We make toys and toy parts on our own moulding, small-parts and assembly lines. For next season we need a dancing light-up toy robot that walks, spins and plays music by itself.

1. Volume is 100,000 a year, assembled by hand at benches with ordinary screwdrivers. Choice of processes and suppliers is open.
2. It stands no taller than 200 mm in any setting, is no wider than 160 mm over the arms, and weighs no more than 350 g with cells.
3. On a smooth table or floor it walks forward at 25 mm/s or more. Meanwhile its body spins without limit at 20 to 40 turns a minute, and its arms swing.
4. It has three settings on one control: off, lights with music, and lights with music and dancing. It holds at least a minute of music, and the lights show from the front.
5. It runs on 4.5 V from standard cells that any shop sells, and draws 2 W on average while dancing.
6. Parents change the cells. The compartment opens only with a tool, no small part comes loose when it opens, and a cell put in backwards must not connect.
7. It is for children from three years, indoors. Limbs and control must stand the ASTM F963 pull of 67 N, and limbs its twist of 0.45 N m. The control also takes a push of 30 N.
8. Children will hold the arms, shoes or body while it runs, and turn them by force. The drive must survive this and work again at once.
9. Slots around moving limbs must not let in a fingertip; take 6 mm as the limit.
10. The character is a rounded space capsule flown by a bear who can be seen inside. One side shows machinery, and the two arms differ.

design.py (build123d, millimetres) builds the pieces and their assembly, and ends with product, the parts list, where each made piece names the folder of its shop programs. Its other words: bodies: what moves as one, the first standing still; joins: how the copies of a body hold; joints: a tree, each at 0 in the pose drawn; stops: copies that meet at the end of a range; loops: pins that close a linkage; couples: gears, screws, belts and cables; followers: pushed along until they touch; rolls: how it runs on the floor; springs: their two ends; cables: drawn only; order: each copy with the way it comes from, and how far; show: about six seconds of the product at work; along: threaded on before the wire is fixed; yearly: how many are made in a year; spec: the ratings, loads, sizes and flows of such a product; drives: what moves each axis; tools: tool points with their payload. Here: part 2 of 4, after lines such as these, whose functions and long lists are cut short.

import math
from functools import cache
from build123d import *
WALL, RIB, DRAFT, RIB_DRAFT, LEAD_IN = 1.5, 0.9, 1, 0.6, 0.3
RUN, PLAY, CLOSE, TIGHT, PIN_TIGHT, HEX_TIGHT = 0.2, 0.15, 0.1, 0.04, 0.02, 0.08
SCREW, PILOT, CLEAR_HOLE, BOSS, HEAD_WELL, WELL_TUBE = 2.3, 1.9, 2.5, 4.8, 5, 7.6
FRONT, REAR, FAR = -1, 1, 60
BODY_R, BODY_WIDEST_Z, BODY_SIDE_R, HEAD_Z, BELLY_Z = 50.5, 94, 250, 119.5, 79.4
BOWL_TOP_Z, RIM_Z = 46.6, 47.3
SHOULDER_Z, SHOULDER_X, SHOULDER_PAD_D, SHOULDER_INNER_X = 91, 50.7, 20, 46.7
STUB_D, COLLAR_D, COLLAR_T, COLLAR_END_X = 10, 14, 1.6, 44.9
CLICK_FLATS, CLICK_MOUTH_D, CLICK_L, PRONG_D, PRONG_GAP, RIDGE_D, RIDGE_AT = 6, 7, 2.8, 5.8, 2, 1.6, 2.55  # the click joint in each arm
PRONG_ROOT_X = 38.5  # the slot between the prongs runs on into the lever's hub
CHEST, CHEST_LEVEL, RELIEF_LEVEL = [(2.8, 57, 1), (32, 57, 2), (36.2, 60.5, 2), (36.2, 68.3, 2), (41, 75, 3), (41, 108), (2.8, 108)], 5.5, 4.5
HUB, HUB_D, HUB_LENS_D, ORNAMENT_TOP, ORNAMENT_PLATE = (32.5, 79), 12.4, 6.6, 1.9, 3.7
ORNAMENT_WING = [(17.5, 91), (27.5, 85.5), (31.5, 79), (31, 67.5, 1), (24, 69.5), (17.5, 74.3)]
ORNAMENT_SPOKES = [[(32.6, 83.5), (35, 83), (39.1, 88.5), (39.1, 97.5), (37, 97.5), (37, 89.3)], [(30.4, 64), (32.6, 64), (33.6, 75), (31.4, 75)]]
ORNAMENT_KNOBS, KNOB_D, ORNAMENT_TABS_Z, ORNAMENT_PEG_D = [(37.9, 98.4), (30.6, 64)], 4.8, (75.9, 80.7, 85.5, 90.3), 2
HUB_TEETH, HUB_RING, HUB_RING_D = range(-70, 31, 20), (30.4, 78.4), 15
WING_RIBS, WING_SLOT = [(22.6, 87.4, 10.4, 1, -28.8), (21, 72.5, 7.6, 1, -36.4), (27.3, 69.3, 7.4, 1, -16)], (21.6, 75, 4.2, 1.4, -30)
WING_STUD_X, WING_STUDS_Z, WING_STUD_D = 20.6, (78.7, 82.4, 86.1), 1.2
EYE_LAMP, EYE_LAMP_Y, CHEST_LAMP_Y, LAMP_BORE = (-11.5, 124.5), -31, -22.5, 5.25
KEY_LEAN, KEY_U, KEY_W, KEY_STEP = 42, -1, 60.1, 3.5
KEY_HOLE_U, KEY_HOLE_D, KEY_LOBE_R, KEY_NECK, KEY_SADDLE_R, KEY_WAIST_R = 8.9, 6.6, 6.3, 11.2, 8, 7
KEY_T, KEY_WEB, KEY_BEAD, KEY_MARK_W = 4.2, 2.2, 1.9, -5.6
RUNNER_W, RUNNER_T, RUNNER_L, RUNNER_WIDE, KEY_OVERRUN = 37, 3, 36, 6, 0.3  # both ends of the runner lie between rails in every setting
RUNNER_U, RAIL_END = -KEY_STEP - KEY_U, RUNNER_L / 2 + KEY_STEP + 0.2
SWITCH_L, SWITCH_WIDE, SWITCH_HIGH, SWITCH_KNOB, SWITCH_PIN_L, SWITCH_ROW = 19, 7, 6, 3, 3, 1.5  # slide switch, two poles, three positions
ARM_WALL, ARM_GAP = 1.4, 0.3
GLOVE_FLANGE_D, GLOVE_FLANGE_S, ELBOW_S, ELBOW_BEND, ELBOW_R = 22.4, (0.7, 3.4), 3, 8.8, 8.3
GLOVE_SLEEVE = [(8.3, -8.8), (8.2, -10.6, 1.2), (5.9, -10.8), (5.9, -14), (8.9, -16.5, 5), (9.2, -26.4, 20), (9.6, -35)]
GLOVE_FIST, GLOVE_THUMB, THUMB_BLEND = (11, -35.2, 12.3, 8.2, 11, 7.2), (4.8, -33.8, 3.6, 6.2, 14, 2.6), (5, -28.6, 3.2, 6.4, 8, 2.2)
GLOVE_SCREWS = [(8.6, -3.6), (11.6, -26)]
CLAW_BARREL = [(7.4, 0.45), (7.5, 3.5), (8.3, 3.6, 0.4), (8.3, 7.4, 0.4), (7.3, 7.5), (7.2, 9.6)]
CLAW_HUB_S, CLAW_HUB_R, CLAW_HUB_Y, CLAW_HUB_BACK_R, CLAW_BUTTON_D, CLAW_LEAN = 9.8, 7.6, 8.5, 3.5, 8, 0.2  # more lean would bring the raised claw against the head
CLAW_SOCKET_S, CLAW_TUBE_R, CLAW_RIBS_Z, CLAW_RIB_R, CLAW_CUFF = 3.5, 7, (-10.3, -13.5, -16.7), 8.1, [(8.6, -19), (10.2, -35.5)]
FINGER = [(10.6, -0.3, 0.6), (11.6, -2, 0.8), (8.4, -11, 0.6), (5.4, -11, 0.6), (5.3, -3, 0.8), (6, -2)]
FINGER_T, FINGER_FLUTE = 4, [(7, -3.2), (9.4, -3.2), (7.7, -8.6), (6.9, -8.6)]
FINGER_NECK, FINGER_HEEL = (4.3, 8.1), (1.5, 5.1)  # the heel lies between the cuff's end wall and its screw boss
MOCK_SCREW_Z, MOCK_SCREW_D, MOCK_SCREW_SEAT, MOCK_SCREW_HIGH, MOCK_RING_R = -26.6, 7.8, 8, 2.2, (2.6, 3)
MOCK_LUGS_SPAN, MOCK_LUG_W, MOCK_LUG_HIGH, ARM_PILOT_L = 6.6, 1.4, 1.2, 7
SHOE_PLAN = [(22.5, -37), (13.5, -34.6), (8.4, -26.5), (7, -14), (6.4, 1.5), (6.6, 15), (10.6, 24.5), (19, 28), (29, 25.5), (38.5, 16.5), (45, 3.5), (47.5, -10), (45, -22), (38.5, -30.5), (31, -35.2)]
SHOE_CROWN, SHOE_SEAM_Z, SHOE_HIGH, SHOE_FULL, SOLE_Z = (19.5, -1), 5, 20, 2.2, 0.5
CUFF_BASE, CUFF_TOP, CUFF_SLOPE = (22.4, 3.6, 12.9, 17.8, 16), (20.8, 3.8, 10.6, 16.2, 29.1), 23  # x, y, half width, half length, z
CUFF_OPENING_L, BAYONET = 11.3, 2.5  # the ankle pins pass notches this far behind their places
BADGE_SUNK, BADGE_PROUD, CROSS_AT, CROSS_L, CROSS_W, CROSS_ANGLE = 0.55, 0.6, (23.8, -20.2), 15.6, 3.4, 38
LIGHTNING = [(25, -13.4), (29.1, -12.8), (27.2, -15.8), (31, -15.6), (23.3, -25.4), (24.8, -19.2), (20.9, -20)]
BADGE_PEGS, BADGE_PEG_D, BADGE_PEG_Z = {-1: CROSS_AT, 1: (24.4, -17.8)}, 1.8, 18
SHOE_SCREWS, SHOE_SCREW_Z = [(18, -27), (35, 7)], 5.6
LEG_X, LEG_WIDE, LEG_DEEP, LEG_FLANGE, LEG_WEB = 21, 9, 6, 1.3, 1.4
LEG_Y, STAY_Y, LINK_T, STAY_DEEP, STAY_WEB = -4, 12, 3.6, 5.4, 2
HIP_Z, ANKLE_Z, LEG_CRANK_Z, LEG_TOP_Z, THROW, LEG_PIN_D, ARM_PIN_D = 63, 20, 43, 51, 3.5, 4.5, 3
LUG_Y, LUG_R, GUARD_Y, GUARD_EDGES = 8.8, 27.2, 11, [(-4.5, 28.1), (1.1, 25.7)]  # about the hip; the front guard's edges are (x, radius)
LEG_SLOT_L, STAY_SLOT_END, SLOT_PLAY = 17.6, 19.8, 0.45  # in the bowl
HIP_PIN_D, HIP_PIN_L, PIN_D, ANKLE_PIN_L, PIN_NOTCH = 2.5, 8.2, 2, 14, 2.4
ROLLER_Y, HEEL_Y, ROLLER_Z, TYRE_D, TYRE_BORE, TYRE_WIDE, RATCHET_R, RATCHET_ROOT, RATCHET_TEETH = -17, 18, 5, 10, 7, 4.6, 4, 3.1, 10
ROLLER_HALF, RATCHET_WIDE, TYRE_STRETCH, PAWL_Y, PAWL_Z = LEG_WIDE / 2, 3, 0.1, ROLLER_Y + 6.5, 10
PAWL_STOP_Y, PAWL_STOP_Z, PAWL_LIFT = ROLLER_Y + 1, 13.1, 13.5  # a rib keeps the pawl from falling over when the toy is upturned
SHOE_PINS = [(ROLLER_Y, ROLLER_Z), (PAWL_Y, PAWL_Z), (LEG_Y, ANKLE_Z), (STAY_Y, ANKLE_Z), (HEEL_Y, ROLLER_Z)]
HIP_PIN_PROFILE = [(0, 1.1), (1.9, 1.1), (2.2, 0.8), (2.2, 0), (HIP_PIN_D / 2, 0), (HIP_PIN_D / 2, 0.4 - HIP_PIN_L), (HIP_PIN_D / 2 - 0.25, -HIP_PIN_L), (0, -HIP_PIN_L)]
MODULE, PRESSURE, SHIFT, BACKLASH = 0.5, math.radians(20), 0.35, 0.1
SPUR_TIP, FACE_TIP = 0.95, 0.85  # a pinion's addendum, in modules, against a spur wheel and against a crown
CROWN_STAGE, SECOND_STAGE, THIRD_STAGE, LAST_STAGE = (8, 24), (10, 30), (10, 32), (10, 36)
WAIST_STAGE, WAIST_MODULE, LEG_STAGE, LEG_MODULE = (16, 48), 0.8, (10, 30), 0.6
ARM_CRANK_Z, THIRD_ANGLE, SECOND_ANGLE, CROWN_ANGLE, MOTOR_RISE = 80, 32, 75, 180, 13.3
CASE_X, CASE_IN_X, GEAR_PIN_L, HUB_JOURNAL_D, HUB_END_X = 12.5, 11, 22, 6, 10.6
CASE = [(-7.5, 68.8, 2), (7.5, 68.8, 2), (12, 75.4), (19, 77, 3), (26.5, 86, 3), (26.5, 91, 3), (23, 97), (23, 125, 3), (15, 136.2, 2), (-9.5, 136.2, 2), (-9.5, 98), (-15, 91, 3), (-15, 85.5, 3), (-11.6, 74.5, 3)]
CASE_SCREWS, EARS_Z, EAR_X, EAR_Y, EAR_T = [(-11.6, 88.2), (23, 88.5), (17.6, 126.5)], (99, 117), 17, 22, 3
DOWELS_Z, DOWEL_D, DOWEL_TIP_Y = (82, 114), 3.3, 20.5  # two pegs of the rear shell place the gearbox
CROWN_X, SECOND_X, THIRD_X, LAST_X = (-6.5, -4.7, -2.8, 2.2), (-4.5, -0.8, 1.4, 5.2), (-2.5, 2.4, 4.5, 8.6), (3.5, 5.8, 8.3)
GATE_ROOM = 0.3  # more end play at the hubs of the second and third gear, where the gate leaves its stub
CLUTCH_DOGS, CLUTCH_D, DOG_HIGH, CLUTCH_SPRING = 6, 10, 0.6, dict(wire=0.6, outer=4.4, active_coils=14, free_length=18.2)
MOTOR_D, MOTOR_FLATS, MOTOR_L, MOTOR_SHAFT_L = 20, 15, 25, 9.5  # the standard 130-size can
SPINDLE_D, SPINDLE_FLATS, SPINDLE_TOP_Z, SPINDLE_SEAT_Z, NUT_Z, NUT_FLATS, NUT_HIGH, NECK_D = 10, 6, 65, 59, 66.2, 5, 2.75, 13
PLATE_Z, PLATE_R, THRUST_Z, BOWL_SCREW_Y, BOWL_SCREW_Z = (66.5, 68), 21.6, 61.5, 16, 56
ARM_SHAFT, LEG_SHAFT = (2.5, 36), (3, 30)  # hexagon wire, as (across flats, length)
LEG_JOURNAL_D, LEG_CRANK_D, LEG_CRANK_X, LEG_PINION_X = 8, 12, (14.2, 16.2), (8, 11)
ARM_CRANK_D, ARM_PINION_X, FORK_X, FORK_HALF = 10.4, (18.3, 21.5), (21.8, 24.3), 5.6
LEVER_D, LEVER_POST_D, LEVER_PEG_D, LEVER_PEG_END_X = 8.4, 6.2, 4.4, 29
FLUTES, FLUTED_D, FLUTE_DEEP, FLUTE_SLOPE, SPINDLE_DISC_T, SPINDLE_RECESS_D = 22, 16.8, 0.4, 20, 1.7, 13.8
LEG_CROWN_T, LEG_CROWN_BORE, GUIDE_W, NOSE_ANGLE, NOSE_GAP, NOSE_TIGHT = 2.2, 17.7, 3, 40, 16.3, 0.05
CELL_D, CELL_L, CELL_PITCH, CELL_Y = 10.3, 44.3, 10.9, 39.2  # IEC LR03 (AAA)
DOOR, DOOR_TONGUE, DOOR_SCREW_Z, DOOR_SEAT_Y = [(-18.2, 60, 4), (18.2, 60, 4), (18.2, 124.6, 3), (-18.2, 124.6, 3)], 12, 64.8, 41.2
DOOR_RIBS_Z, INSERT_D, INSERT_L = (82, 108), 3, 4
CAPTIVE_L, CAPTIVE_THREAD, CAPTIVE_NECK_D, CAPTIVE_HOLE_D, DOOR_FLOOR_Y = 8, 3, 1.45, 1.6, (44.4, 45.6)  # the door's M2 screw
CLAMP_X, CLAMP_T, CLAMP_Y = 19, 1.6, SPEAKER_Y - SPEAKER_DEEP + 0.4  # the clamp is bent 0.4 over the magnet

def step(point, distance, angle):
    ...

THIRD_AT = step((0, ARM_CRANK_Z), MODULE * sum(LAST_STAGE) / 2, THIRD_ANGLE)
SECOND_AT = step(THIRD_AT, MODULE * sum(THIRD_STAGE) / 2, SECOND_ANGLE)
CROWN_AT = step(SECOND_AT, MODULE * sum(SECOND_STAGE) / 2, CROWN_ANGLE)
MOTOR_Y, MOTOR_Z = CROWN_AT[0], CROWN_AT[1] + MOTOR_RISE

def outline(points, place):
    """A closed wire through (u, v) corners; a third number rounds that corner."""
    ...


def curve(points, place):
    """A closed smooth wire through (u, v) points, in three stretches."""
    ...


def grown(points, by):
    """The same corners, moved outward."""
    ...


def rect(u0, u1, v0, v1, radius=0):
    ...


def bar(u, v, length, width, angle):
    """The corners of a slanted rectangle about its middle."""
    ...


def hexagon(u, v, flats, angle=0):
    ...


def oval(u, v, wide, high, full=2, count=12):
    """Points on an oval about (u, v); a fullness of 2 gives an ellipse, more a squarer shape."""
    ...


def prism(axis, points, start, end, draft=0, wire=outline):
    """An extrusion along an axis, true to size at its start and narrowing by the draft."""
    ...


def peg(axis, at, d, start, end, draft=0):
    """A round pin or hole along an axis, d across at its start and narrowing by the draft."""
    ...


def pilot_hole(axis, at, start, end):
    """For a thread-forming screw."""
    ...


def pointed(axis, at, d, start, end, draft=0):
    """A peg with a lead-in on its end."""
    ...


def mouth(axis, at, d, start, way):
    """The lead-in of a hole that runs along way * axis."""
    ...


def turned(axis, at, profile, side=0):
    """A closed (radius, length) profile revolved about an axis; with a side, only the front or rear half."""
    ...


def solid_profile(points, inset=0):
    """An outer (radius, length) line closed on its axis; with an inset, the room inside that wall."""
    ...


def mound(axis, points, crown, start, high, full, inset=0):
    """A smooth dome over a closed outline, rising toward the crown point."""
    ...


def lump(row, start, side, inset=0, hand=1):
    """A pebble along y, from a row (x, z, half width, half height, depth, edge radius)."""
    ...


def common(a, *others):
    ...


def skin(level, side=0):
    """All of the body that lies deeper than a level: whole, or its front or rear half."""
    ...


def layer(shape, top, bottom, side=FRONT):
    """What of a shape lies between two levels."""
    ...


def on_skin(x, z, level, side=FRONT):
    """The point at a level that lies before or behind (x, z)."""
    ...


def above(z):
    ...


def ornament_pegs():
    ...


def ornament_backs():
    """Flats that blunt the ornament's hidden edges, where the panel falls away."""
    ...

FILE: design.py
def make_chest_ornament():
    """Blue light guide: a ribbed wing with four tabs, a toothed hub over the chest lamp, and two spokes."""
    deep = lambda points: prism("y", grown(points, 0.15), -18, -FAR, RIB_DRAFT)
    wing_x = ORNAMENT_WING[0][0]
    with BuildPart() as ornament:
        add(common(deep(ORNAMENT_WING), skin(ORNAMENT_PLATE, FRONT)))
        add(prism("y", bar(*WING_SLOT), -18, -FAR) - skin(ORNAMENT_PLATE + 0.5, FRONT), mode=Mode.SUBTRACT)
        add([common(peg("y", (WING_STUD_X, z), WING_STUD_D, -18, -FAR), skin(ORNAMENT_PLATE - 0.3, FRONT)) for z in WING_STUDS_Z])
        add([common(prism("y", bar(*rib), -18, -FAR), skin(ORNAMENT_PLATE - 0.35, FRONT)) for rib in WING_RIBS])
        add(common(peg("y", HUB_RING, HUB_RING_D + 0.6, -18, -FAR, DRAFT), skin(ORNAMENT_PLATE - 0.42, FRONT)))
        add([common(deep(points), skin(ORNAMENT_PLATE - 0.5, FRONT)) for points in ORNAMENT_SPOKES])
        add([common(deep(rect(wing_x - 2, wing_x + 0.8, z - 1.7, z + 1.7)), skin(ORNAMENT_PLATE - 1, FRONT)) for z in ORNAMENT_TABS_Z])
        add([common(peg("y", at, KNOB_D + 0.3, -18, -FAR, DRAFT), skin(ORNAMENT_PLATE - 1.2, FRONT)) for at in ORNAMENT_KNOBS])
        teeth = [bar(*step(HUB, HUB_D / 2, angle), 1.8, 1.1, angle) for angle in HUB_TEETH]
        add([common(deep(points), skin(ORNAMENT_PLATE - 0.8, FRONT)) for points in teeth])
        add(common(peg("y", HUB, HUB_D, -18, -FAR, DRAFT), skin(ORNAMENT_TOP + 0.7, FRONT)))
        add(common(peg("y", HUB, HUB_LENS_D, -10, -FAR), skin(ORNAMENT_TOP, FRONT)))
        add(skin(CHEST_LEVEL - 0.05, FRONT), mode=Mode.SUBTRACT)
        add(ornament_backs(), mode=Mode.SUBTRACT)
        add(common(peg("y", HUB, LAMP_BORE + 0.4, -22, -FAR, DRAFT), skin(ORNAMENT_TOP + 1.5, FRONT)), mode=Mode.SUBTRACT)
        add([common(peg("y", at, ORNAMENT_PEG_D, on_skin(*at, CHEST_LEVEL + 2.4).Y, -FAR), skin(CHEST_LEVEL - 0.8, FRONT)) for at in ornament_pegs()])
    return ornament.part


def key_outline(inset=0):
    """Two lobes on a neck, about the middle between the holes."""
    lobe, foot = Vector(KEY_HOLE_U, 0), RUNNER_W - KEY_W + 1
    saddle = Vector(0, math.sqrt((KEY_LOBE_R + KEY_SADDLE_R) ** 2 - KEY_HOLE_U ** 2))
    across = KEY_NECK / 2 + KEY_WAIST_R
    waist = Vector(across, -math.sqrt((KEY_LOBE_R + KEY_WAIST_R) ** 2 - (across - KEY_HOLE_U) ** 2))
    top, low = (lobe + (centre - lobe).normalized() * (KEY_LOBE_R - inset) for centre in (saddle, waist))
    neck = Vector(KEY_NECK / 2 - inset, waist.Y)
    with BuildSketch() as blade:
        with BuildLine():
            RadiusArc(saddle - Vector(0, KEY_SADDLE_R + inset), top, -KEY_SADDLE_R - inset)
            ThreePointArc(top, lobe + Vector(KEY_LOBE_R - inset, 0), low)
            RadiusArc(low, neck, -KEY_WAIST_R - inset)
            Polyline(neck, (neck.X, foot), (0, foot))
            mirror(about=Plane.YZ)
        make_face()
        if inset:
            with Locations((-KEY_HOLE_U, 0), (KEY_HOLE_U, 0)):
                Circle(KEY_HOLE_D / 2 + 1.7, mode=Mode.SUBTRACT)
    return blade.sketch


def make_key():
    """Selector, shaped as a winding key. It slides up the seam in the order of its marks, and carries the switch's knob."""
    foot = RUNNER_W - KEY_W
    with BuildPart() as key:
        extrude(key_outline(), KEY_T / 2, both=True)
        with Locations((-KEY_HOLE_U, 0), (KEY_HOLE_U, 0)):
            Cylinder(KEY_HOLE_D / 2, KEY_T, mode=Mode.SUBTRACT)
        fillet([e for e in key.edges() if abs(e.center().Z) > KEY_T / 2 - 0.01 and e.center().Y > foot + 1.5], 0.7)
        for way in (1, -1):
            extrude(Pos(0, 0, way * KEY_WEB / 2) * key_outline(KEY_BEAD), KEY_T, dir=(0, 0, way), mode=Mode.SUBTRACT)
        with BuildSketch(Plane.XY.offset(KEY_WEB / 2)):  # off, music, dance
            with Locations((-KEY_STEP, KEY_MARK_W)):
                Circle(1.15)
                Circle(0.7, mode=Mode.SUBTRACT)
            with Locations([(u, KEY_MARK_W) for u in (0, KEY_STEP - 0.5, KEY_STEP + 0.5)]):
                Rectangle(0.45, 2.4)
        extrude(amount=-0.2, mode=Mode.SUBTRACT)
        add(prism("z", rect(RUNNER_U - RUNNER_L / 2, RUNNER_U + RUNNER_L / 2, foot, foot + RUNNER_T, 0.4), -RUNNER_WIDE / 2, RUNNER_WIDE / 2))
        add(key_socket(), mode=Mode.SUBTRACT)
    return key.part


def key_socket():
    return prism("y", bar(0, 0, SWITCH_KNOB - TIGHT, SWITCH_KNOB - TIGHT, 0), RUNNER_W - KEY_W - 10, RUNNER_W - KEY_W + 1.9)


def make_battery_door():
    """Follows the back; a tongue holds its top and a screw its foot, and two ribs keep the cells down.
    The screw is driven once through the undersize hole; after that its thread stays shut in the boss"""
    top, screw = DOOR[2][1], (0, DOOR_SCREW_Z)
    with BuildPart() as door:
        add(layer(prism("y", DOOR, 20, FAR), 0, WALL + 0.05, REAR))
        add(layer(prism("y", rect(-DOOR_TONGUE / 2, DOOR_TONGUE / 2, top - 1.05, top - 0.05), 20, FAR), 1, 2.9, REAR))
        add(layer(prism("y", rect(-DOOR_TONGUE / 2, DOOR_TONGUE / 2, top - 1, top + 1.6), 20, FAR), WALL + 0.2, 2.9, REAR))
        add(common(peg("y", screw, WELL_TUBE - 1, DOOR_SEAT_Y, FAR, -DRAFT), skin(0.8, REAR)))
        add([common(prism("y", bar(0, z, 2 * CELL_PITCH + 6, 1.1, 0), CELL_Y + CELL_D / 2 + 0.4, FAR, -DRAFT), skin(0.8, REAR)) for z in DOOR_RIBS_Z])
        add([peg("y", screw, 4.5, DOOR_FLOOR_Y[1], FAR), peg("y", screw, CAPTIVE_HOLE_D, 20, FAR), peg("y", screw, 3, DOOR_FLOOR_Y[0], 20, -DRAFT)], mode=Mode.SUBTRACT)
    return door.part


def make_speaker_clamp():
    """A spring finger that presses the speaker into its seat with 3 N"""
    with BuildPart() as clamp:
        with BuildSketch():
            SlotCenterPoint((-CLAMP_X / 2, 0), (0, 0), 6)
            Circle(CLEAR_HOLE / 2, mode=Mode.SUBTRACT)
        extrude(amount=CLAMP_T)
    return clamp.part


# ---------------------------------------------------------------- arms, about the middle of the shoulder pad

def arm_stub(hand, side, reach):
    """The journal that turns between the shells, with its collar inside them."""
    inner = COLLAR_END_X + COLLAR_T - SHOULDER_X
    line = [(COLLAR_D / 2, inner - COLLAR_T + 0.12), (COLLAR_D / 2, inner - 0.6), (COLLAR_D / 2 - 0.9, inner - 0.05), (STUB_D / 2, inner), (STUB_D / 2, reach)]
    return turned("x", (0, 0), [(r, hand * s) for r, s in [(0, inner - COLLAR_T), *line, (0, reach)]], side)


def arm_socket(hand, reach):
    """A hexagon for the ridges on the lever's prongs, behind a round mouth in which the prongs are free to bend"""
    end, r = COLLAR_END_X - SHOULDER_X, CLICK_MOUTH_D / 2
    line = [(r + LEAD_IN + 0.5, end - 0.5), (r, end + LEAD_IN), (r, -0.8), (CLICK_FLATS / 2 - 0.2, 0.2)]
    return turned("x", (0, 0), solid_profile([(r, hand * s) for r, s in line])) + prism("x", hexagon(0, 0, CLICK_FLATS, 30), -hand, hand * reach)


@cache
def glove_body(side, inset=0):
    x = -ELBOW_S - ELBOW_BEND
    section = Face(Wire([Edge.make_three_point_arc(*(Vector(-ELBOW_S, *step((0, 0), ELBOW_R - inset, 90 - side * t)) for t in (0, 90, 180))),
                         Edge.make_line((-ELBOW_S, 0, inset - ELBOW_R), (-ELBOW_S, 0, ELBOW_R - inset))]))
    line = [(ELBOW_R, 0), *GLOVE_SLEEVE[1:]]
    line = grown(line + [(-p[0], *p[1:]) for p in reversed(line)], -inset)[1:len(line)] if inset else GLOVE_SLEEVE[1:]
    if inset:
        line = [(ELBOW_R - inset - 0.2, -ELBOW_BEND - 0.4), (line[1][0], line[1][1] + 0.3), *line[2:]]
    with BuildPart() as arm:
        add(Solid.revolve(section, 90, Axis((-ELBOW_S, 0, -ELBOW_BEND), (0, -1, 0))))
        add(turned("z", (x, 0), solid_profile([(ELBOW_R - inset, -ELBOW_BEND), *line]), side))
        add(lump(GLOVE_FIST, 0, side, inset, -1))
        add(lump(THUMB_BLEND if side == FRONT else (*THUMB_BLEND[:4], 4, THUMB_BLEND[5]), 0, side, inset, -1))
        if side == FRONT:
            add(lump(GLOVE_THUMB, 0, side, inset, -1))
    return arm.part


def screw_boss(side, at, body):
    return common(peg("y", at, BOSS if side == FRONT else WELL_TUBE - 0.4, 0, side * 20, -DRAFT), body)


def screw_holes(side, at):
    if side == FRONT:
        return [pilot_hole("y", at, 0, -ARM_PILOT_L)]
    return [peg("y", at, HEAD_WELL - 0.2, WALL, 20, -DRAFT), peg("y", at, CLEAR_HOLE, -1, 3)]


def glove_half(side):
    screws, (near, far) = [(-s, z) for s, z in GLOVE_SCREWS], GLOVE_FLANGE_S
    flange = [(0, -near), (GLOVE_FLANGE_D / 2, -near - 0.3, 0.4), (GLOVE_FLANGE_D / 2, -far + 0.3, 1.2), (0, -far - 0.2)]
    with BuildPart() as half:
        add(glove_body(side))
        add(glove_body(side, ARM_WALL), mode=Mode.SUBTRACT)
        add([turned("x", (0, 0), flange, side), arm_stub(-1, side, near + 1)])
        add(turned("x", (0, 0), solid_profile([(STUB_D / 2 + 1.5, -ARM_GAP), (STUB_D / 2 + 1.5, -near - 1)]), side))
        add([screw_boss(side, at, glove_body(side, ARM_WALL / 2)) for at in screws])
        add([arm_socket(-1, far + 0.5), *(hole for at in screws for hole in screw_holes(side, at))], mode=Mode.SUBTRACT)
    return half.part


def make_glove_arm_front():
    return glove_half(FRONT)


def make_glove_arm_back():
    return glove_half(REAR)


FOREARM = Pos(CLAW_HUB_S, 0, 0) * Rot(0, CLAW_LEAN, 0)
CUFF_END, MOCK_SCREW_AT = CLAW_CUFF[1][1], tuple((FOREARM * Pos(0, 0, MOCK_SCREW_Z)).position)[::2]
MOCK_SCREW_PLACE = Pos(MOCK_SCREW_AT[0], -MOCK_SCREW_SEAT, MOCK_SCREW_AT[1]) * Rot(90, 0, 0)


def claw_body(side, inset=0):
    (r0, z0), (r1, z1) = CLAW_CUFF
    ribs = [] if inset else [p for z in CLAW_RIBS_Z for p in ((CLAW_TUBE_R, z + 1), (CLAW_RIB_R, z + 0.8, 0.7), (CLAW_RIB_R, z - 0.8, 0.7), (CLAW_TUBE_R, z - 1))]
    sleeve = [(CLAW_TUBE_R - inset, 0), *ribs, (CLAW_TUBE_R - inset, z0 + 0.1 - inset), (r0 - inset, z0 - inset, 0.4), (r1 - inset, z1 + inset, 0.4), (0, z1 - 0.35 + inset)]
    (near_r, near), (far_r, far) = CLAW_BARREL[0], CLAW_BARREL[-1]
    barrel = [(0, 2.6), (near_r - inset, 3.2), (far_r - inset, far)] if inset else [(0, near - 0.6), *CLAW_BARREL]
    with BuildPart() as arm:
        add(turned("y", (CLAW_HUB_S, 0), solid_profile([(CLAW_HUB_R - inset, 0), (CLAW_HUB_R - inset - 0.15, side * (CLAW_HUB_Y - inset), 1 if side == FRONT else CLAW_HUB_BACK_R - inset)])))
        add(turned("x", (0, 0), [*barrel, (0, far)], side))
        add(FOREARM * turned("z", (0, 0), [(0, 0), *sleeve], side))
    return arm.part


def finger_places():
    return [FOREARM * Pos(0, 0, CUFF_END) * Rot(0, 0, turn) * Rot(90, 0, 0) for turn in (0, 180)]


def finger_slot(hand):
    root = rect(hand * (FINGER_NECK[0] - 0.1), hand * (FINGER_NECK[1] + 0.1), -2, FINGER_HEEL[1] + 0.1)
    return FOREARM * Pos(0, 0, CUFF_END) * prism("y", root, -FINGER_T / 2, FINGER_T / 2)


def mock_shank(long, more=0):
    """Two lugs under the head keep it from turning as its screw is driven"""
    lugs = prism("z", bar(0, 0, MOCK_LUGS_SPAN + 2 * more, MOCK_LUG_W + 2 * more, 0), 0, -MOCK_LUG_HIGH - more, DRAFT)
    return peg("z", (0, 0), BOSS + 2 * more, 0, -long, DRAFT) + lugs


def claw_half(side):
    hub, mock, core = (CLAW_HUB_S, 0), MOCK_SCREW_AT, claw_body(side, ARM_WALL / 2)
    with BuildPart() as half:
        add(claw_body(side))
        if side == FRONT:  # a slotted button, as if the elbow were bolted
            add(peg("y", hub, CLAW_BUTTON_D, 1 - CLAW_HUB_Y, -CLAW_HUB_Y - 1))
            add(prism("y", bar(*hub, 10, 1.3, 0), -CLAW_HUB_Y, -20), mode=Mode.SUBTRACT)
        add(claw_body(side, ARM_WALL), mode=Mode.SUBTRACT)
        add(arm_stub(1, side, 1))
        add(screw_boss(side, hub, core))
        if side == FRONT:
            add(common(peg("y", mock, WELL_TUBE - 0.4, 0, -20, -DRAFT), core))
            add(common(peg("y", mock, MOCK_SCREW_D + 2.6, ARM_WALL - MOCK_SCREW_SEAT, -20), core))
            add([peg("y", mock, MOCK_SCREW_D + 0.2, -MOCK_SCREW_SEAT, -20), MOCK_SCREW_PLACE * mock_shank(MOCK_SCREW_SEAT + 1, 0.1)], mode=Mode.SUBTRACT)
        else:
            add(screw_boss(side, mock, core))
            add(screw_holes(side, mock), mode=Mode.SUBTRACT)
        add([arm_socket(1, CLAW_SOCKET_S), *screw_holes(side, hub)], mode=Mode.SUBTRACT)
        for hand in (1, -1):
            pad = prism("y", rect(hand * 5.2, hand * 11, 0.5, FINGER_HEEL[1] + 1.5), side * FINGER_T / 2, side * 20, -DRAFT)
            add(common(FOREARM * Pos(0, 0, CUFF_END) * pad, core))
            add(finger_slot(hand), mode=Mode.SUBTRACT)
    return half.part


def make_claw_arm_front():
    return claw_half(FRONT)


def make_claw_arm_back():
    return claw_half(REAR)


def make_claw_finger():
    (inner, outer), (low, high), shoulder = FINGER_NECK, FINGER_HEEL, FINGER[0][1]
    root = [(inner, shoulder), (inner, low), (0.1, low), (0.1, high), (outer, high), (outer, shoulder)]
    with BuildPart() as finger:
        add(prism("z", root + FINGER, -FINGER_T / 2, FINGER_T / 2))
        add([prism("z", FINGER_FLUTE, way * 0.7, way * FINGER_T) for way in (1, -1)], mode=Mode.SUBTRACT)
    return finger.part


def make_mock_screw():
    """Blue cross head on the cuff; its shank takes the arm's real screw."""
    with BuildPart() as screw:
        Cylinder(MOCK_SCREW_D / 2, MOCK_SCREW_HIGH, align=(Align.CENTER, Align.CENTER, Align.MIN))
        fillet(screw.edges().sort_by(Axis.Z)[-1], 0.7)
        with BuildSketch(Plane.XY.offset(MOCK_SCREW_HIGH)):
            Rectangle(4.6, 1.1)
            Rectangle(1.1, 4.6)
        extrude(amount=-0.8, mode=Mode.SUBTRACT)
        add(turned("z", (0, 0), rect(*MOCK_RING_R, MOCK_SCREW_HIGH - 0.3, MOCK_SCREW_HIGH)), mode=Mode.SUBTRACT)
        add(mock_shank(MOCK_SCREW_SEAT - 0.2))
        add(pilot_hole("z", (0, 0), 0.2 - MOCK_SCREW_SEAT, 0), mode=Mode.SUBTRACT)
    return screw.part


# ---------------------------------------------------------------- shoes, about the floor under the waist axis

def shoe_dome(inset=0):
    return mound("z", SHOE_PLAN, SHOE_CROWN, SHOE_SEAM_Z, SHOE_HIGH, SHOE_FULL, inset)


def shoe_cuff(inset=0):
    x, y, wide, long, z = CUFF_BASE
    base = curve(oval(x, y, wide - inset, long - inset, 2.5), lambda u, v: Vector(u, v, z - 2 * inset))
    x, y, wide, long, z = CUFF_TOP
    slant = Pos(x, y, z - inset) * Rot(0, -CUFF_SLOPE, 0)
    top = curve(oval(0, 0, wide - inset, long - inset, 2.5), lambda u, v: (slant * Pos(u, v)).position)
    cuff = Solid.make_loft([base, top], ruled=True)
    return cuff if inset else cuff.fillet(1.4, cuff.faces().sort_by(Axis.Z)[-1].edges())


def shoe_room(inset):
    return shoe_dome(inset) + shoe_cuff(inset)


def stairs(more=0):
    """The side view of the sole's ribs: a tread just over each pin."""
    (y0, z0), (y1, z1), (y2, z2), (y3, _), (y4, z4) = [(y, z + PIN_D / 2 + CLOSE / 2) for y, z in SHOE_PINS]
    a, b, c = (y0 + y1) / 2 + 0.6 - more, (y1 + y2) / 2 + 0.2 - more, (y3 + y4) / 2 + 0.4 + more
    return prism("x", [(-30, 0), (-30, z0), (a - 0.2, z0), (a, z1), (b - 0.2, z1), (b, z2), (c - 0.3, z2), (c, z4), (30, z4), (30, 0)], 0, FAR)


def shoe_ribs(start, end, draft, thick):
    near = LEG_WIDE / 2 + 0.45
    return [prism("z", rect(LEG_X + way * near, LEG_X + way * (near + thick), ROLLER_Y - 2.8, HEEL_Y + 2.8), start, end, draft) for way in (1, -1)]


def pin_notch(x, y, start, end, draft=0):
    """Lets an ankle pin pass."""
    return prism("z", bar(x, y, ANKLE_PIN_L + 2 * RUN, PIN_NOTCH, 0), start, end, draft)


def cuff_openings():
    """One for the leg and one for the stay, too short for a fingertip beside them."""
    wide, long = LEG_WIDE / 2 + PLAY, CUFF_OPENING_L / 2
    return [shape for y in (LEG_Y, STAY_Y) for shape in (prism("z", rect(LEG_X - wide, LEG_X + wide, y - long, y + long, 0.4), 22, 40), pin_notch(LEG_X, y + BAYONET, 40, SHOE_SEAM_Z, -RIB_DRAFT))]

@cache
def shoe_upper():
    core, room = shoe_room(WALL / 2), shoe_room(WALL)
    with BuildPart() as shoe:
        add([shoe_dome(), shoe_cuff()])
        add(room, mode=Mode.SUBTRACT)
        add([common(rib, core) - stairs(0.3) for rib in shoe_ribs(SHOE_SEAM_Z, 40, -RIB_DRAFT, 1)])
        add([common(peg("z", at, BOSS - 0.4, SHOE_SCREW_Z, 40, -RIB_DRAFT), core) for at in SHOE_SCREWS])
        add([common(pilot_hole("z", at, SHOE_SCREW_Z, 30), shoe_dome(WALL - 0.2)) for at in SHOE_SCREWS], mode=Mode.SUBTRACT)
        add(cuff_openings(), mode=Mode.SUBTRACT)
    return shoe.part


def badge_prism(hand, more=0):
    """The bolt of the right toe or the cross of the left, both drawn on a right shoe."""
    shapes = [LIGHTNING] if hand > 0 else [bar(*CROSS_AT, CROSS_L, CROSS_W, way * CROSS_ANGLE) for way in (1, -1)]
    return Part() + [prism("z", grown(points, more), 10, 40) for points in shapes]


def inlaid_shoe(hand):
    """With the bed for its badge, and the stop over its pawl's blade."""
    stop = prism("z", rect(LEG_X - hand * (ROLLER_HALF + 1), LEG_X - hand, PAWL_STOP_Y - RIB / 2, PAWL_STOP_Y + RIB / 2), PAWL_STOP_Z, 40, -RIB_DRAFT)
    with BuildPart() as shoe:
        add([shoe_upper(), common(stop, shoe_dome(WALL / 2))])
        add(badge_prism(hand, 0.06) - Pos(0, 0, -BADGE_SUNK) * shoe_dome(), mode=Mode.SUBTRACT)
        add(peg("z", BADGE_PEGS[hand], BADGE_PEG_D + 0.1, 15, 40), mode=Mode.SUBTRACT)
    return shoe.part


def make_right_shoe():
    return inlaid_shoe(1)


def mirrored(shape):
    with BuildPart() as other:
        add(shape)
        mirror(about=Plane.YZ, mode=Mode.REPLACE)
    return other.part


def make_left_shoe():
    return mirrored(inlaid_shoe(-1))


def sole_tray(inset=0, floor=0):
    rings = [(0.9, SOLE_Z + floor), (0.45, SOLE_Z + floor + 0.9), (0, SHOE_SEAM_Z)] if not inset else [(0.5, SOLE_Z + floor), (0, SHOE_SEAM_Z + 2)]
    return Solid.make_loft([curve(grown(SHOE_PLAN, -inset - less), lambda u, v: Vector(u, v, z)) for less, z in rings], ruled=True)


@cache
def make_right_sole():
    """Tray with ribs that cradle the pins of both rollers, the pawl and the ankles."""
    half = (PIN_D + CLOSE) / 2
    with BuildPart() as sole:
        add(sole_tray())
        add(prism("z", grown(SHOE_PLAN, -WALL - 0.25), SHOE_SEAM_Z, SHOE_SEAM_Z + 1.2, 5, curve))
        add(sole_tray(2.7, WALL), mode=Mode.SUBTRACT)
        add([common(rib, stairs()) for rib in shoe_ribs(ANKLE_Z + 2, SOLE_Z + 1, -RIB_DRAFT, 1.7)])
        add(prism("z", bar(LEG_X, (LEG_Y + STAY_Y) / 2, LEG_WIDE + 2, 1.1, 0), ANKLE_Z - 2, SOLE_Z + 1, -RIB_DRAFT))
        add([peg("z", at, WELL_TUBE, SHOE_SCREW_Z, SOLE_Z + 1, -DRAFT) for at in SHOE_SCREWS])
        add([hole for at in SHOE_SCREWS for hole in (peg("z", at, HEAD_WELL, SHOE_SCREW_Z - WALL, -1, -DRAFT), peg("z", at, CLEAR_HOLE, 0, 10))], mode=Mode.SUBTRACT)
        for y, z in SHOE_PINS:
            cradle = [(y - half - 0.6, z + 1.9), (y - half, z + 0.7), (y - half, z - half, half - 0.01), (y + half, z - half, half - 0.01), (y + half, z + 0.7), (y + half + 0.6, z + 1.9)]
            add(prism("x", cradle, LEG_X - ANKLE_PIN_L / 2 - RUN, LEG_X + ANKLE_PIN_L / 2 + RUN), mode=Mode.SUBTRACT)
        add([prism("z", bar(LEG_X, y, LEG_WIDE + 0.4, TYRE_D - 0.6, 0), -1, SOLE_Z + WALL + 0.5) for y in (ROLLER_Y, HEEL_Y)], mode=Mode.SUBTRACT)
    return sole.part


def make_left_sole():
    return mirrored(make_right_sole())


def badge(hand):
    """An emblem that is let into the toe, with a peg under it."""
    with BuildPart() as emblem:
        add(badge_prism(hand))
        add(Pos(0, 0, BADGE_PROUD) * shoe_dome(), mode=Mode.INTERSECT)
        add(Pos(0, 0, 0.05 - BADGE_SUNK) * shoe_dome(), mode=Mode.SUBTRACT)
        add(common(peg("z", BADGE_PEGS[hand], BADGE_PEG_D, BADGE_PEG_Z, 40), shoe_dome()))
    return emblem.part


def make_cross_badge():
    return mirrored(badge(-1))


def make_lightning_badge():
    return badge(1)


def leg_slab(x0, x1):
    """All between two sides of the leg, drafted from its middle plane."""
    return Part() + [prism("y", rect(x0, x1, -FAR, 10), 0, way * (GUARD_Y + 1), RIB_DRAFT) for way in (1, -1)]


@cache
def make_right_leg():
    """H-section leg about its hip. Inside the bowl it has a flat head, a lug with the crank pin's slot,
    and a guard before and behind that keeps the bowl's slot covered through the whole stride."""
    long, half, r, top = HIP_Z - ANKLE_Z, LEG_WIDE / 2, LEG_DEEP / 2, LEG_TOP_Z - HIP_Z
    inner, foot, neck = LEG_FLANGE - half, r - long, -LUG_R
    pocket = [(-inner, top - WALL), (-inner, foot), (inner + 0.7, foot), (-0.3, neck), (-0.3, neck + 3), (inner, neck + 3), (inner, top - WALL)]
    notch = [(inner, foot + 3.5), (inner + 1.5, neck), (inner, neck)]
    lug = [(0, top + 0.2), (LUG_Y, top), (LUG_Y, neck + 3.9), (GUARD_Y, neck + 3.3), (GUARD_Y, neck), (0, neck - 1)]
    head = [(-r, r, r - 0.01), (r + 0.2, r, 2.4), (LUG_Y, top), (LUG_Y, top - 0.5), (-r, top - 0.5)]
    (x0, r0), (x1, r1) = GUARD_EDGES
    low0, low1 = (-math.sqrt(radius ** 2 - GUARD_Y ** 2) for radius in (r0, r1))
    guard = [outline([(x0 + 0.05, -r0), (x1, -r1), (x1, low1 + 1.2), (x0 + 0.05, low0 + 1.2)], lambda x, z: Vector(x, 0, z)),
             outline([(x0 + 0.2, low0), (x1 - 0.15, low1), (x1 - 0.15, low1 + 0.9), (x0 + 0.2, low0 + 0.9)], lambda x, z: Vector(x, -GUARD_Y, z))]
    with BuildPart() as leg:
        add(prism("x", [(-r, top), (-r, -long - r, r - 0.01), (r, -long - r, r - 0.01), (r, top)], -half, half))
        add([prism("y", points, way * LEG_WEB / 2, way * LEG_DEEP) for points in (pocket, notch) for way in (1, -1)], mode=Mode.SUBTRACT)
        add(common(prism("x", head, -half, half), leg_slab(-LINK_T / 2, LINK_T / 2)))
        add(common(prism("x", lug, -FAR, FAR), leg_slab(-half, LINK_T / 2), peg("x", (0, 0), 2 * LUG_R, -FAR, FAR)))
        add(Solid.make_loft(guard, ruled=True))
        add(leg_bores(), mode=Mode.SUBTRACT)
    return leg.part


def make_left_leg():
    return mirrored(make_right_leg())


def leg_bores():
    """Hip, ankle, and the crank pin's slot, which is open at the top."""
    wide, top = (LEG_PIN_D + RUN) / 2, LEG_TOP_Z - HIP_Z
    y0, y1, low = -LEG_Y - wide, wide - LEG_Y, LEG_CRANK_Z - HIP_Z - THROW - wide - 0.2
    slot = [(y0 - 0.8, top + 0.5), (y0, top - 1), (y0, low, wide - 0.01), (y1, low, wide - 0.01), (y1, top - 1), (y1 + 0.8, top + 0.5)]
    return [peg("x", (0, 0), HIP_PIN_D + CLOSE, -10, LINK_T / 2), peg("x", (0, ANKLE_Z - HIP_Z), PIN_D - PIN_TIGHT, -10, LEG_WIDE / 2), prism("x", slot, -10, -LINK_T / 2)]


def make_stay():
    """Flat link of the parallelogram, which keeps the shoe level"""
    long, r = HIP_Z - ANKLE_Z, STAY_DEEP / 2
    with BuildPart() as stay:
        with BuildSketch():
            with Locations((0, -long / 2)):
                SlotCenterToCenter(long, STAY_DEEP, rotation=90)
        extrude(amount=LINK_T / 2, both=True)
        for way in (1, -1):
            add(prism("z", rect(LEG_FLANGE - r, r - LEG_FLANGE, r + 1 - long, -r - 1, 0.5), way * STAY_WEB / 2, way * LINK_T, -DRAFT), mode=Mode.SUBTRACT)
            add(peg("z", (0, -long), STAY_DEEP - 0.2, 0, way * LEG_WIDE / 2, DRAFT))
        add([peg("z", (0, 0), HIP_PIN_D + CLOSE, -5, 5), peg("z", (0, -long), PIN_D - PIN_TIGHT, -5, 5)], mode=Mode.SUBTRACT)
    return stay.part


def make_roller():
    """Hub for a tyre, with a ratchet beside it. The heel takes the same roller, without a pawl"""
    pitch = 360 / RATCHET_TEETH
    teeth = [step((0, 0), r, 90 - k * pitch - lag) for k in range(RATCHET_TEETH) for r, lag in ((RATCHET_ROOT, 0), (RATCHET_R, pitch - 5), (RATCHET_R, pitch))]
    with BuildPart() as roller:
        add(prism("z", teeth, -ROLLER_HALF, RATCHET_WIDE - ROLLER_HALF))
        add(peg("z", (0, 0), 2 * RATCHET_R + 0.6, RATCHET_WIDE - ROLLER_HALF, ROLLER_HALF - TYRE_WIDE - 0.2))
        add(peg("z", (0, 0), TYRE_BORE, 0.5 - RATCHET_WIDE / 2, ROLLER_HALF))
        Hole((PIN_D - PIN_TIGHT) / 2)
    return roller.part


def make_tyre():
    with BuildPart() as tyre:
        add(turned("z", (0, 0), [(TYRE_BORE / 2 - TYRE_STRETCH, 0), (TYRE_D / 2, 0, 0.5), (TYRE_D / 2, TYRE_WIDE, 0.5), (TYRE_BORE / 2 - TYRE_STRETCH, TYRE_WIDE)]))
    return tyre.part


def make_pawl():
    """Falls into the ratchet by its weight, so the shoe rolls forward only"""
    tip = (ROLLER_Y - PAWL_Y + 0.15, ROLLER_Z - PAWL_Z + RATCHET_ROOT + 0.06)
    with BuildPart() as pawl:
        add(prism("z", [tip, (0, -0.9), (0, 1.5), (tip[0], tip[1] + 3.6, 0.4)], 0.2 - ROLLER_HALF, RATCHET_WIDE - ROLLER_HALF - 0.3))
        add([peg("z", (0, 0), 3.4, -ROLLER_HALF, ROLLER_HALF), peg("z", (0, 0), PIN_D, -ANKLE_PIN_L / 2, ANKLE_PIN_L / 2)])
    return pawl.part


def bowl_slots(hand):
    """The leg's slot has bevelled ends, which push a fingertip out; the stay's is too narrow for one"""
    x, radius = hand * LEG_X, BELLY_Z - skin(WALL / 2).bounding_box().min.Z
    sides, ends = (x - LEG_WIDE / 2 - SLOT_PLAY, x + LEG_WIDE / 2 + SLOT_PLAY), (LEG_Y - LEG_SLOT_L / 2, LEG_Y + LEG_SLOT_L / 2)
    bevels = []
    for side in sides:
        (y0, z0), (y1, z1) = [(y, BELLY_Z - math.sqrt(radius ** 2 - side ** 2 - y ** 2)) for y in ends]
        bevels.append(outline([(y0 + 1, z0 + 1), (y1 - 1, z1 + 1), (y1 + 4, z1 - 4), (y0 - 4, z0 - 4)], lambda y, z: Vector(side, y, z)))
    stay = rect(x - LINK_T / 2 - SLOT_PLAY, x + LINK_T / 2 + SLOT_PLAY, LEG_Y, STAY_SLOT_END, 0.5)
    return [prism("z", rect(*sides, *ends), 25, BOWL_TOP_Z - 1), Solid.make_loft(bevels, ruled=True), prism("z", stay, 25, BOWL_TOP_Z - 1), pin_notch(x, LEG_Y, 25, BOWL_TOP_Z - 1)]


def make_bowl():
    """The pelvis: the body spins over its lip."""
    screws = [(0, way * BOWL_SCREW_Y) for way in (1, -1)]
    lip = turned("z", (0, 0), [(31.1, 35), (32.7, 35), (32.4, RIM_Z + 1), (31.3, RIM_Z + 1)])
    with BuildPart() as bowl:
        add(skin(0) - skin(WALL) - above(BOWL_TOP_Z))
        add([common(shape, skin(WALL / 2)) for shape in (lip, *(peg("z", at, WELL_TUBE, BOWL_SCREW_Z + 1.2, 25, -0.8) for at in screws))])
        for at in screws:
            add([peg("z", at, HEAD_WELL, BOWL_SCREW_Z - WALL, 25, -0.8), peg("z", at, CLEAR_HOLE, 50, FAR), peg("z", at, BOSS + PLAY, BOWL_SCREW_Z, FAR)], mode=Mode.SUBTRACT)
        add(bowl_slots(1) + bowl_slots(-1), mode=Mode.SUBTRACT)
    return bowl.part


# ---------------------------------------------------------------- works, whose wheels turn about their z

def involute(angle):
    return math.tan(angle) - angle


def half_tooth(teeth, module, shift, radius):
    """Half the angle that an involute tooth takes at a radius, less its share of the backlash."""
    pitch_r = module * teeth / 2
    thick = module * (math.pi / 2 + 2 * shift * math.tan(PRESSURE) - BACKLASH)
    return thick / (2 * pitch_r) + involute(PRESSURE) - involute(math.acos(min(pitch_r * math.cos(PRESSURE) / radius, 1)))


def gear_face(teeth, module, shift, addendum):
    """A spur gear with a tooth on +x. Pinions are shifted outward and wheels inward."""
    pitch_r = module * teeth / 2
    root, tip = pitch_r - module * (1.25 - shift), pitch_r + module * (addendum + shift)
    foot = max(root, pitch_r * math.cos(PRESSURE))
    radii = ([root] if foot > root else []) + [foot, (foot + tip) / 2, tip]
    flank = lambda k, way: [Vector(step((0, 0), r, 360 * k / teeth + way * math.degrees(half_tooth(teeth, module, shift, r)))) for r in radii]
    edges = []
    for k in range(teeth):
        rising, falling = flank(k, -1), flank(k, 1)
        for points in (rising, falling):
            edges += [Edge.make_line(*points[:2])] if len(points) == 4 else []
            edges.append(Edge.make_three_point_arc(*points[-3:]))
        edges += [Edge.make_line(rising[-1], falling[-1]), Edge.make_line(falling[0], flank(k + 1, -1)[0])]
    return Face(Wire(edges))


def spur(teeth, module, shift, start, end, addendum=1):
    return Solid.extrude(Pos(0, 0, start) * gear_face(teeth, module, shift, addendum), (0, 0, end - start))


def crown_root(stage, module):
    """From the pinion's axis to the floor between the crown's teeth."""
    return module * (stage[0] / 2 + SHIFT + 1.25)


def crown_rim(stage, module):
    return module * (stage[1] / 2 - 0.1), module * (stage[1] / 2 + 2.1)


def crown_teeth(stage, module, pinion_z, way, first=0):
    """Face teeth that point along way * z, toward a pinion whose axis lies at pinion_z."""
    pinion, count = stage
    sections = []
    for radius, lean in zip(crown_rim(stage, module), (0.04, -0.04)):
        rolling = radius * pinion / count
        slope = math.tan(math.acos(module * pinion / 2 * math.cos(PRESSURE) / rolling))
        half = lambda depth: rolling * (math.pi / pinion - half_tooth(pinion, module, SHIFT, rolling)) - (rolling - depth) * slope - 1.3 * BACKLASH * module
        tip, root = module * (pinion / 2 + SHIFT - 0.85), crown_root(stage, module) + 0.05
        corners = [(-half(root), root), (half(root), root), (half(tip), tip), (-half(tip), tip)]
        sections.append(outline(corners, lambda u, depth: Vector(radius + lean * (root - depth), u, pinion_z - way * depth)))
    tooth = Solid.make_loft(sections, ruled=True)
    return [Rot(0, 0, first + 360 * k / count) * tooth for k in range(count)]


def make_motor_pinion():
    with BuildPart() as pinion:
        add(spur(CROWN_STAGE[0], MODULE, SHIFT, 0, 4, FACE_TIP))
        Hole((PIN_D - TIGHT) / 2)
    return pinion.part


def make_crown_gear():
    hub, back, floor, end = CROWN_X
    with BuildPart() as gear:
        add(peg("z", (0, 0), 2 * crown_rim(CROWN_STAGE, MODULE)[1] + 0.3, back, floor))
        add(crown_teeth(CROWN_STAGE, MODULE, 0, 1))
        add([spur(SECOND_STAGE[0], MODULE, SHIFT, floor, end, SPUR_TIP), peg("z", (0, 0), 4, back, hub)])
        Hole((PIN_D + CLOSE) / 2)
    return gear.part


def compound_gear(wheel, pinion, sizes):
    hub, back, front, end = sizes
    with BuildPart() as gear:
        add([spur(wheel, MODULE, -SHIFT, back, front), spur(pinion, MODULE, SHIFT, front, end, SPUR_TIP), peg("z", (0, 0), 4.2, back, hub + GATE_ROOM, DRAFT)])
        Hole((PIN_D + CLOSE) / 2)
    return gear.part


def make_second_gear():
    return compound_gear(SECOND_STAGE[1], THIRD_STAGE[0], SECOND_X)


def make_third_gear():
    return compound_gear(THIRD_STAGE[1], LAST_STAGE[0], THIRD_X)


def clutch_dogs(more=0):
    face = LAST_X[2]
    dog = prism("x", [(-0.6 - more, face - 0.1), (0.6 + more, face - 0.1), (0, face + DOG_HIGH + more)], 2.6 - more, CLUTCH_D / 2 - 0.3 + 20 * more)
    return [Rot(0, 0, 360 * k / CLUTCH_DOGS) * dog for k in range(CLUTCH_DOGS)]


def make_clutch_gear():
    """Last wheel: loose on its shaft, it drives through six dogs. Greased and pressed with 6 N, they slip at about 57 mN m; the dance takes 33 at most."""
    hub, back, front = LAST_X
    with BuildPart() as gear:
        add([spur(LAST_STAGE[1], MODULE, -SHIFT, back, front), peg("z", (0, 0), 5.6, back, hub)])
        add(clutch_dogs())
        Hole(ARM_SHAFT[0] / math.sqrt(3) + CLOSE / 2)
    return gear.part


def hexagon_bore(flats, start, end):
    """For a crankshaft, with a lead-in."""
    return [prism("z", hexagon(0, 0, flats), start, end), prism("z", hexagon(0, 0, flats + 2 * LEAD_IN), start, start + 2 * LEAD_IN, 45)]


def make_clutch_ring():
    """Slides on the shaft's hexagon, and lies against the waist pinion."""
    with BuildPart() as ring:
        add(peg("z", (0, 0), CLUTCH_D, LAST_X[2], HUB_END_X))
        add(clutch_dogs(0.03), mode=Mode.SUBTRACT)
        add(hexagon_bore(ARM_SHAFT[0] + CLOSE / 2, LAST_X[2], HUB_END_X), mode=Mode.SUBTRACT)
    return ring.part


def crank(body, pin, shaft, nose):
    """A body with a pin on +x. The shaft's hexagon clocks it, and the floor of its blind bore sets the end play."""
    with BuildPart() as part:
        add([*body, pointed("z", (THROW, 0), *pin)])
        add(hexagon_bore(shaft[0] - HEX_TIGHT, nose, shaft[1] / 2), mode=Mode.SUBTRACT)
    return part.part


def leg_crank(nose):
    journal, disc = pointed("z", (0, 0), LEG_JOURNAL_D, LEG_CRANK_X[0], LEG_PINION_X[1]), peg("z", (0, 0), LEG_CRANK_D, *LEG_CRANK_X)
    face, end = LEG_CRANK_X[1], LEG_X - LINK_T / 2 - RUN
    with BuildPart() as part:
        add(crank([nose, journal, disc], (LEG_PIN_D, face, end), LEG_SHAFT, LEG_PINION_X[0]))
        add(peg("z", (THROW, 0), 1.6, end, face, DRAFT), mode=Mode.SUBTRACT)
    return part.part


def make_leg_crank():
    return leg_crank(peg("z", (0, 0), 5, *LEG_PINION_X))


def arm_crank(wheel):
    journal, neck = pointed("z", (0, 0), HUB_JOURNAL_D, CASE_X + RUN, HUB_END_X), peg("z", (0, 0), 8, ARM_PINION_X[0], CASE_X + RUN, DRAFT)
    return crank([journal, neck, wheel], (ARM_PIN_D, ARM_PINION_X[1], FORK_X[1] + 0.7), ARM_SHAFT, HUB_END_X)


def make_arm_crank():
    return arm_crank(peg("z", (0, 0), ARM_CRANK_D, *ARM_PINION_X))


def make_waist_pinion():
    """The right arm's crank; its teeth walk round the crown on the pelvis."""
    return arm_crank(spur(WAIST_STAGE[0], WAIST_MODULE, SHIFT, *ARM_PINION_X, FACE_TIP))


def make_leg_pinion():
    """The right leg's crank; its teeth pass through its own bearing to the leg crown."""
    return leg_crank(spur(LEG_STAGE[0], LEG_MODULE, SHIFT, *LEG_PINION_X, FACE_TIP))


def shaft_profile(flats, long):
    """(radius, length) round the hexagon's corners, with pointed ends."""
    corner, tip, end = flats / math.sqrt(3) + 0.01, flats / 2 - 0.2, long / 2
    return solid_profile([(tip, -end), (corner, corner - tip - end), (corner, end + tip - corner), (tip, end)])


def crankshaft(flats, long):
    with BuildPart() as shaft:
        with BuildSketch():
            RegularPolygon(flats / 2, 6, major_radius=False)
        extrude(amount=long / 2, both=True)
        add(turned("z", (0, 0), shaft_profile(flats, long)), mode=Mode.INTERSECT)
    return shaft.part


def make_arm_crankshaft():
    return crankshaft(*ARM_SHAFT)


def make_leg_crankshaft():
    return crankshaft(*LEG_SHAFT)


def make_hip_pin():
    with BuildPart() as pin:
        with BuildSketch(Plane.XZ):
            Polygon(*HIP_PIN_PROFILE, align=None)
        revolve(axis=Axis.Z)
    return pin.part


def make_shoulder_lever():
    """A fork along -x for the crank pin, a hub that turns on the gearbox's peg, and two springy prongs in the arm.
    A forced arm clicks round them in steps of 60 degrees at about 30 mN m, which puts 4 N on the crank pin."""
    reach, half, tip = SHOULDER_Z - ARM_CRANK_Z, (ARM_PIN_D + RUN) / 2, SHOULDER_X + CLICK_L
    with BuildPart() as lever:
        with BuildSketch(Plane.XY.offset(FORK_X[0])):
            Circle(FORK_HALF)
            Polygon(*rect(-reach - THROW - 1.6, 0, -FORK_HALF, FORK_HALF), align=None)
            with Locations((-reach - THROW, 0)):
                SlotCenterToCenter(4 * THROW + 0.6, 2 * half, mode=Mode.SUBTRACT)
        extrude(amount=FORK_X[1] - FORK_X[0])
        add([peg("z", (0, 0), LEVER_D, COLLAR_END_X, FORK_X[1], -RIB_DRAFT), peg("z", (0, 0), PRONG_D, tip, COLLAR_END_X, -RIB_DRAFT)])
        add([peg("z", (way * RIDGE_AT, 0), RIDGE_D, tip, COLLAR_END_X, -RIB_DRAFT) for way in (1, -1)])
        add(peg("z", (0, 0), PRONG_D - 0.8, tip, FORK_X[0], -45), mode=Mode.INTERSECT)  # lead-in
        add(prism("z", bar(0, 0, PRONG_GAP, LEVER_D + 1, 0), tip, PRONG_ROOT_X, RIB_DRAFT), mode=Mode.SUBTRACT)
        add([peg("z", (0, 0), LEVER_PEG_D + RUN, FORK_X[0], PRONG_ROOT_X - WALL, DRAFT), mouth("z", (0, 0), LEVER_PEG_D + RUN, FORK_X[0], 1)], mode=Mode.SUBTRACT)
    return lever.part


def motor_can(more, start, end):
    """Round with two flats; the flats face x."""
    return common(peg("z", (0, 0), MOTOR_D + 2 * more, start, end), prism("z", bar(0, 0, MOTOR_FLATS + 2 * more, FAR, 0), start, end))


def spindle_key(more, start, end):
    return common(peg("z", (0, 0), SPINDLE_D - 0.6 + more, start, end), prism("z", bar(0, 0, SPINDLE_FLATS + more, FAR, 0), start, end))


def gearbox_openings():
    """For the motor's end and terminals at the top, the shell's two pegs at the back, and the spindle, its screw and its shut-in nut in the neck."""
    motor = [peg("z", (0, MOTOR_Y + y), d, MOTOR_Z + MOTOR_L - 5, MOTOR_Z + MOTOR_L + 5) for y, d in ((0, 10.1), (7.5, 2), (-7.5, 2))]
    nut = prism("z", hexagon(0, 0, NUT_FLATS + PLAY, 30), NUT_Z, NUT_Z + NUT_HIGH + PLAY)
    return [*motor, *(peg("y", (0, z), DOWEL_D, DOWEL_TIP_Y - 2, 30) for z in DOWELS_Z), spindle_key(0.08, THRUST_Z - 1, SPINDLE_TOP_Z), peg("z", (0, 0), 2.8, THRUST_Z, 71), nut]


def post_hollow(hand, more=0):
    """Cores the post of a shoulder lever."""
    return peg("x", (0, SHOULDER_Z), 3.2 + 2 * more, hand * (CASE_IN_X - 0.5), hand * (LEVER_PEG_END_X - WALL + more), 2)


def gearbox_half(hand):
    """Bosses for three gear pins, the motor's cradle, two ears, the post for a shoulder lever, and half of the neck, which takes the spindle and is the waist's upper journal."""
    wall, post, ends = hand * CASE_X, hand * (FORK_X[0] - RUN), (0 if hand < 0 else 3)
    stations = [(CROWN_AT, CROWN_X), (SECOND_AT, SECOND_X), (THIRD_AT, THIRD_X)]
    motor = Pos(0, MOTOR_Y, MOTOR_Z)
    with BuildPart() as room:
        add(prism("x", grown(CASE, -WALL), 0, hand * CASE_IN_X, DRAFT))
        add([peg("x", at, 4, sizes[ends] + hand * PLAY, wall, -DRAFT) for at, sizes in stations] + [peg("x", at, BOSS, 0, wall, -DRAFT) for at in CASE_SCREWS], mode=Mode.SUBTRACT)
        add([prism("x", rect(-12, 25, MOTOR_Z + z, MOTOR_Z + z + 1.3), 0, wall, -RIB_DRAFT) for z in (-1.4, 8)], mode=Mode.SUBTRACT)
    with BuildPart() as half:
        add(prism("x", CASE, 0, wall, DRAFT))
        add(pointed("z", (0, 0), NECK_D, CASE[0][1] + 1, THRUST_Z + 0.05, DRAFT) & prism("x", rect(-FAR, FAR, THRUST_Z, 80), 0, wall))
        add([peg("x", (0, SHOULDER_Z), LEVER_POST_D, post, hand * CASE_IN_X, -RIB_DRAFT), pointed("x", (0, SHOULDER_Z), LEVER_PEG_D, post, hand * LEVER_PEG_END_X, DRAFT)])
        add([room.part, post_hollow(hand)], mode=Mode.SUBTRACT)
        for z in EARS_Z:
            ear = prism("x", rect(EAR_Y - EAR_T, EAR_Y, z - 4, z + 4), hand * (CASE_X - 0.5), hand * (EAR_X + 3.5), 0.5)
            add(Pos(0, 0.03, 0) * ear - prism("y", rect(hand * (EAR_X - CLEAR_HOLE / 2), hand * FAR, z - CLEAR_HOLE / 2, z + CLEAR_HOLE / 2, CLEAR_HOLE / 2 - 0.01), 0, FAR))
        add([motor * motor_can(0.04, 0, MOTOR_L), motor * peg("z", (0, 0), 6.1, -3, 1)], mode=Mode.SUBTRACT)
        add(gearbox_openings(), mode=Mode.SUBTRACT)
        add(peg("x", (0, ARM_CRANK_Z), HUB_JOURNAL_D + CLOSE, hand * 10, hand * FAR), mode=Mode.SUBTRACT)
        for at, _ in stations:  # a tapered lead, then a seat that is tight in the left half
            seat = peg("x", at, PIN_D + (TIGHT if hand > 0 else -PIN_TIGHT), 0, hand * (GEAR_PIN_L / 2 + RUN * (hand > 0)))
            add([peg("x", at, PIN_D + 0.08, hand * (GEAR_PIN_L / 2 - 2.6), 0, -DRAFT), seat], mode=Mode.SUBTRACT)
        add([pilot_hole("x", at, 0, CASE_IN_X - 2) if hand > 0 else peg("x", at, CLEAR_HOLE + 0.3, 0, wall - 1, 0.8) for at in CASE_SCREWS], mode=Mode.SUBTRACT)
    return half.part


def make_gearbox_left():
    return gearbox_half(-1)


def make_gearbox_right():
    return gearbox_half(1)


SPINDLE_FOOT_Z = LEG_CRANK_Z + crown_root(LEG_STAGE, LEG_MODULE)
SPINDLE_DISC_Z, SPINDLE_FLANGE_Z, LEG_CROWN_R = SPINDLE_FOOT_Z + SPINDLE_DISC_T, SPINDLE_FOOT_Z + LEG_CROWN_T, crown_rim(LEG_STAGE, LEG_MODULE)[1] + 0.15
FLUTE, FLUTE_ROOT_R = [(0, 0), *(step((0, 0), 3, way * (90 - FLUTE_SLOPE)) for way in (-1, 1))], FLUTED_D / 2 - FLUTE_DEEP


def make_spindle():
    """The waist's lower journal. It turns with the body; its fluted disc drives the leg crown, and the flange over that takes the mesh's thrust."""
    with BuildPart() as spindle:
        with BuildSketch(Plane.XY.offset(SPINDLE_FOOT_Z)):
            Circle(FLUTED_D / 2)
            with PolarLocations(FLUTE_ROOT_R, FLUTES, NOSE_ANGLE):
                Polygon(*FLUTE, align=None, mode=Mode.SUBTRACT)
        extrude(amount=LEG_CROWN_T)
        add(peg("z", (0, 0), 2 * LEG_CROWN_R, SPINDLE_FLANGE_Z, SPINDLE_FLANGE_Z + WALL, DRAFT))
        add(peg("z", (0, 0), SPINDLE_RECESS_D, SPINDLE_DISC_Z, SPINDLE_FLANGE_Z + WALL, -DRAFT), mode=Mode.SUBTRACT)  # for the foot of the waist's bearing
        add([peg("z", (0, 0), SPINDLE_D, SPINDLE_DISC_Z, THRUST_Z - 0.1, 0.8), spindle_key(0, THRUST_Z - 0.1, SPINDLE_TOP_Z)])
        chamfer(spindle.faces().sort_by(Axis.Z)[-1].edges(), 0.4)
        add([peg("z", (0, 0), 5.8, SPINDLE_SEAT_Z, 40, -0.8), peg("z", (0, 0), 2.8, 40, 70)], mode=Mode.SUBTRACT)
    return spindle.part
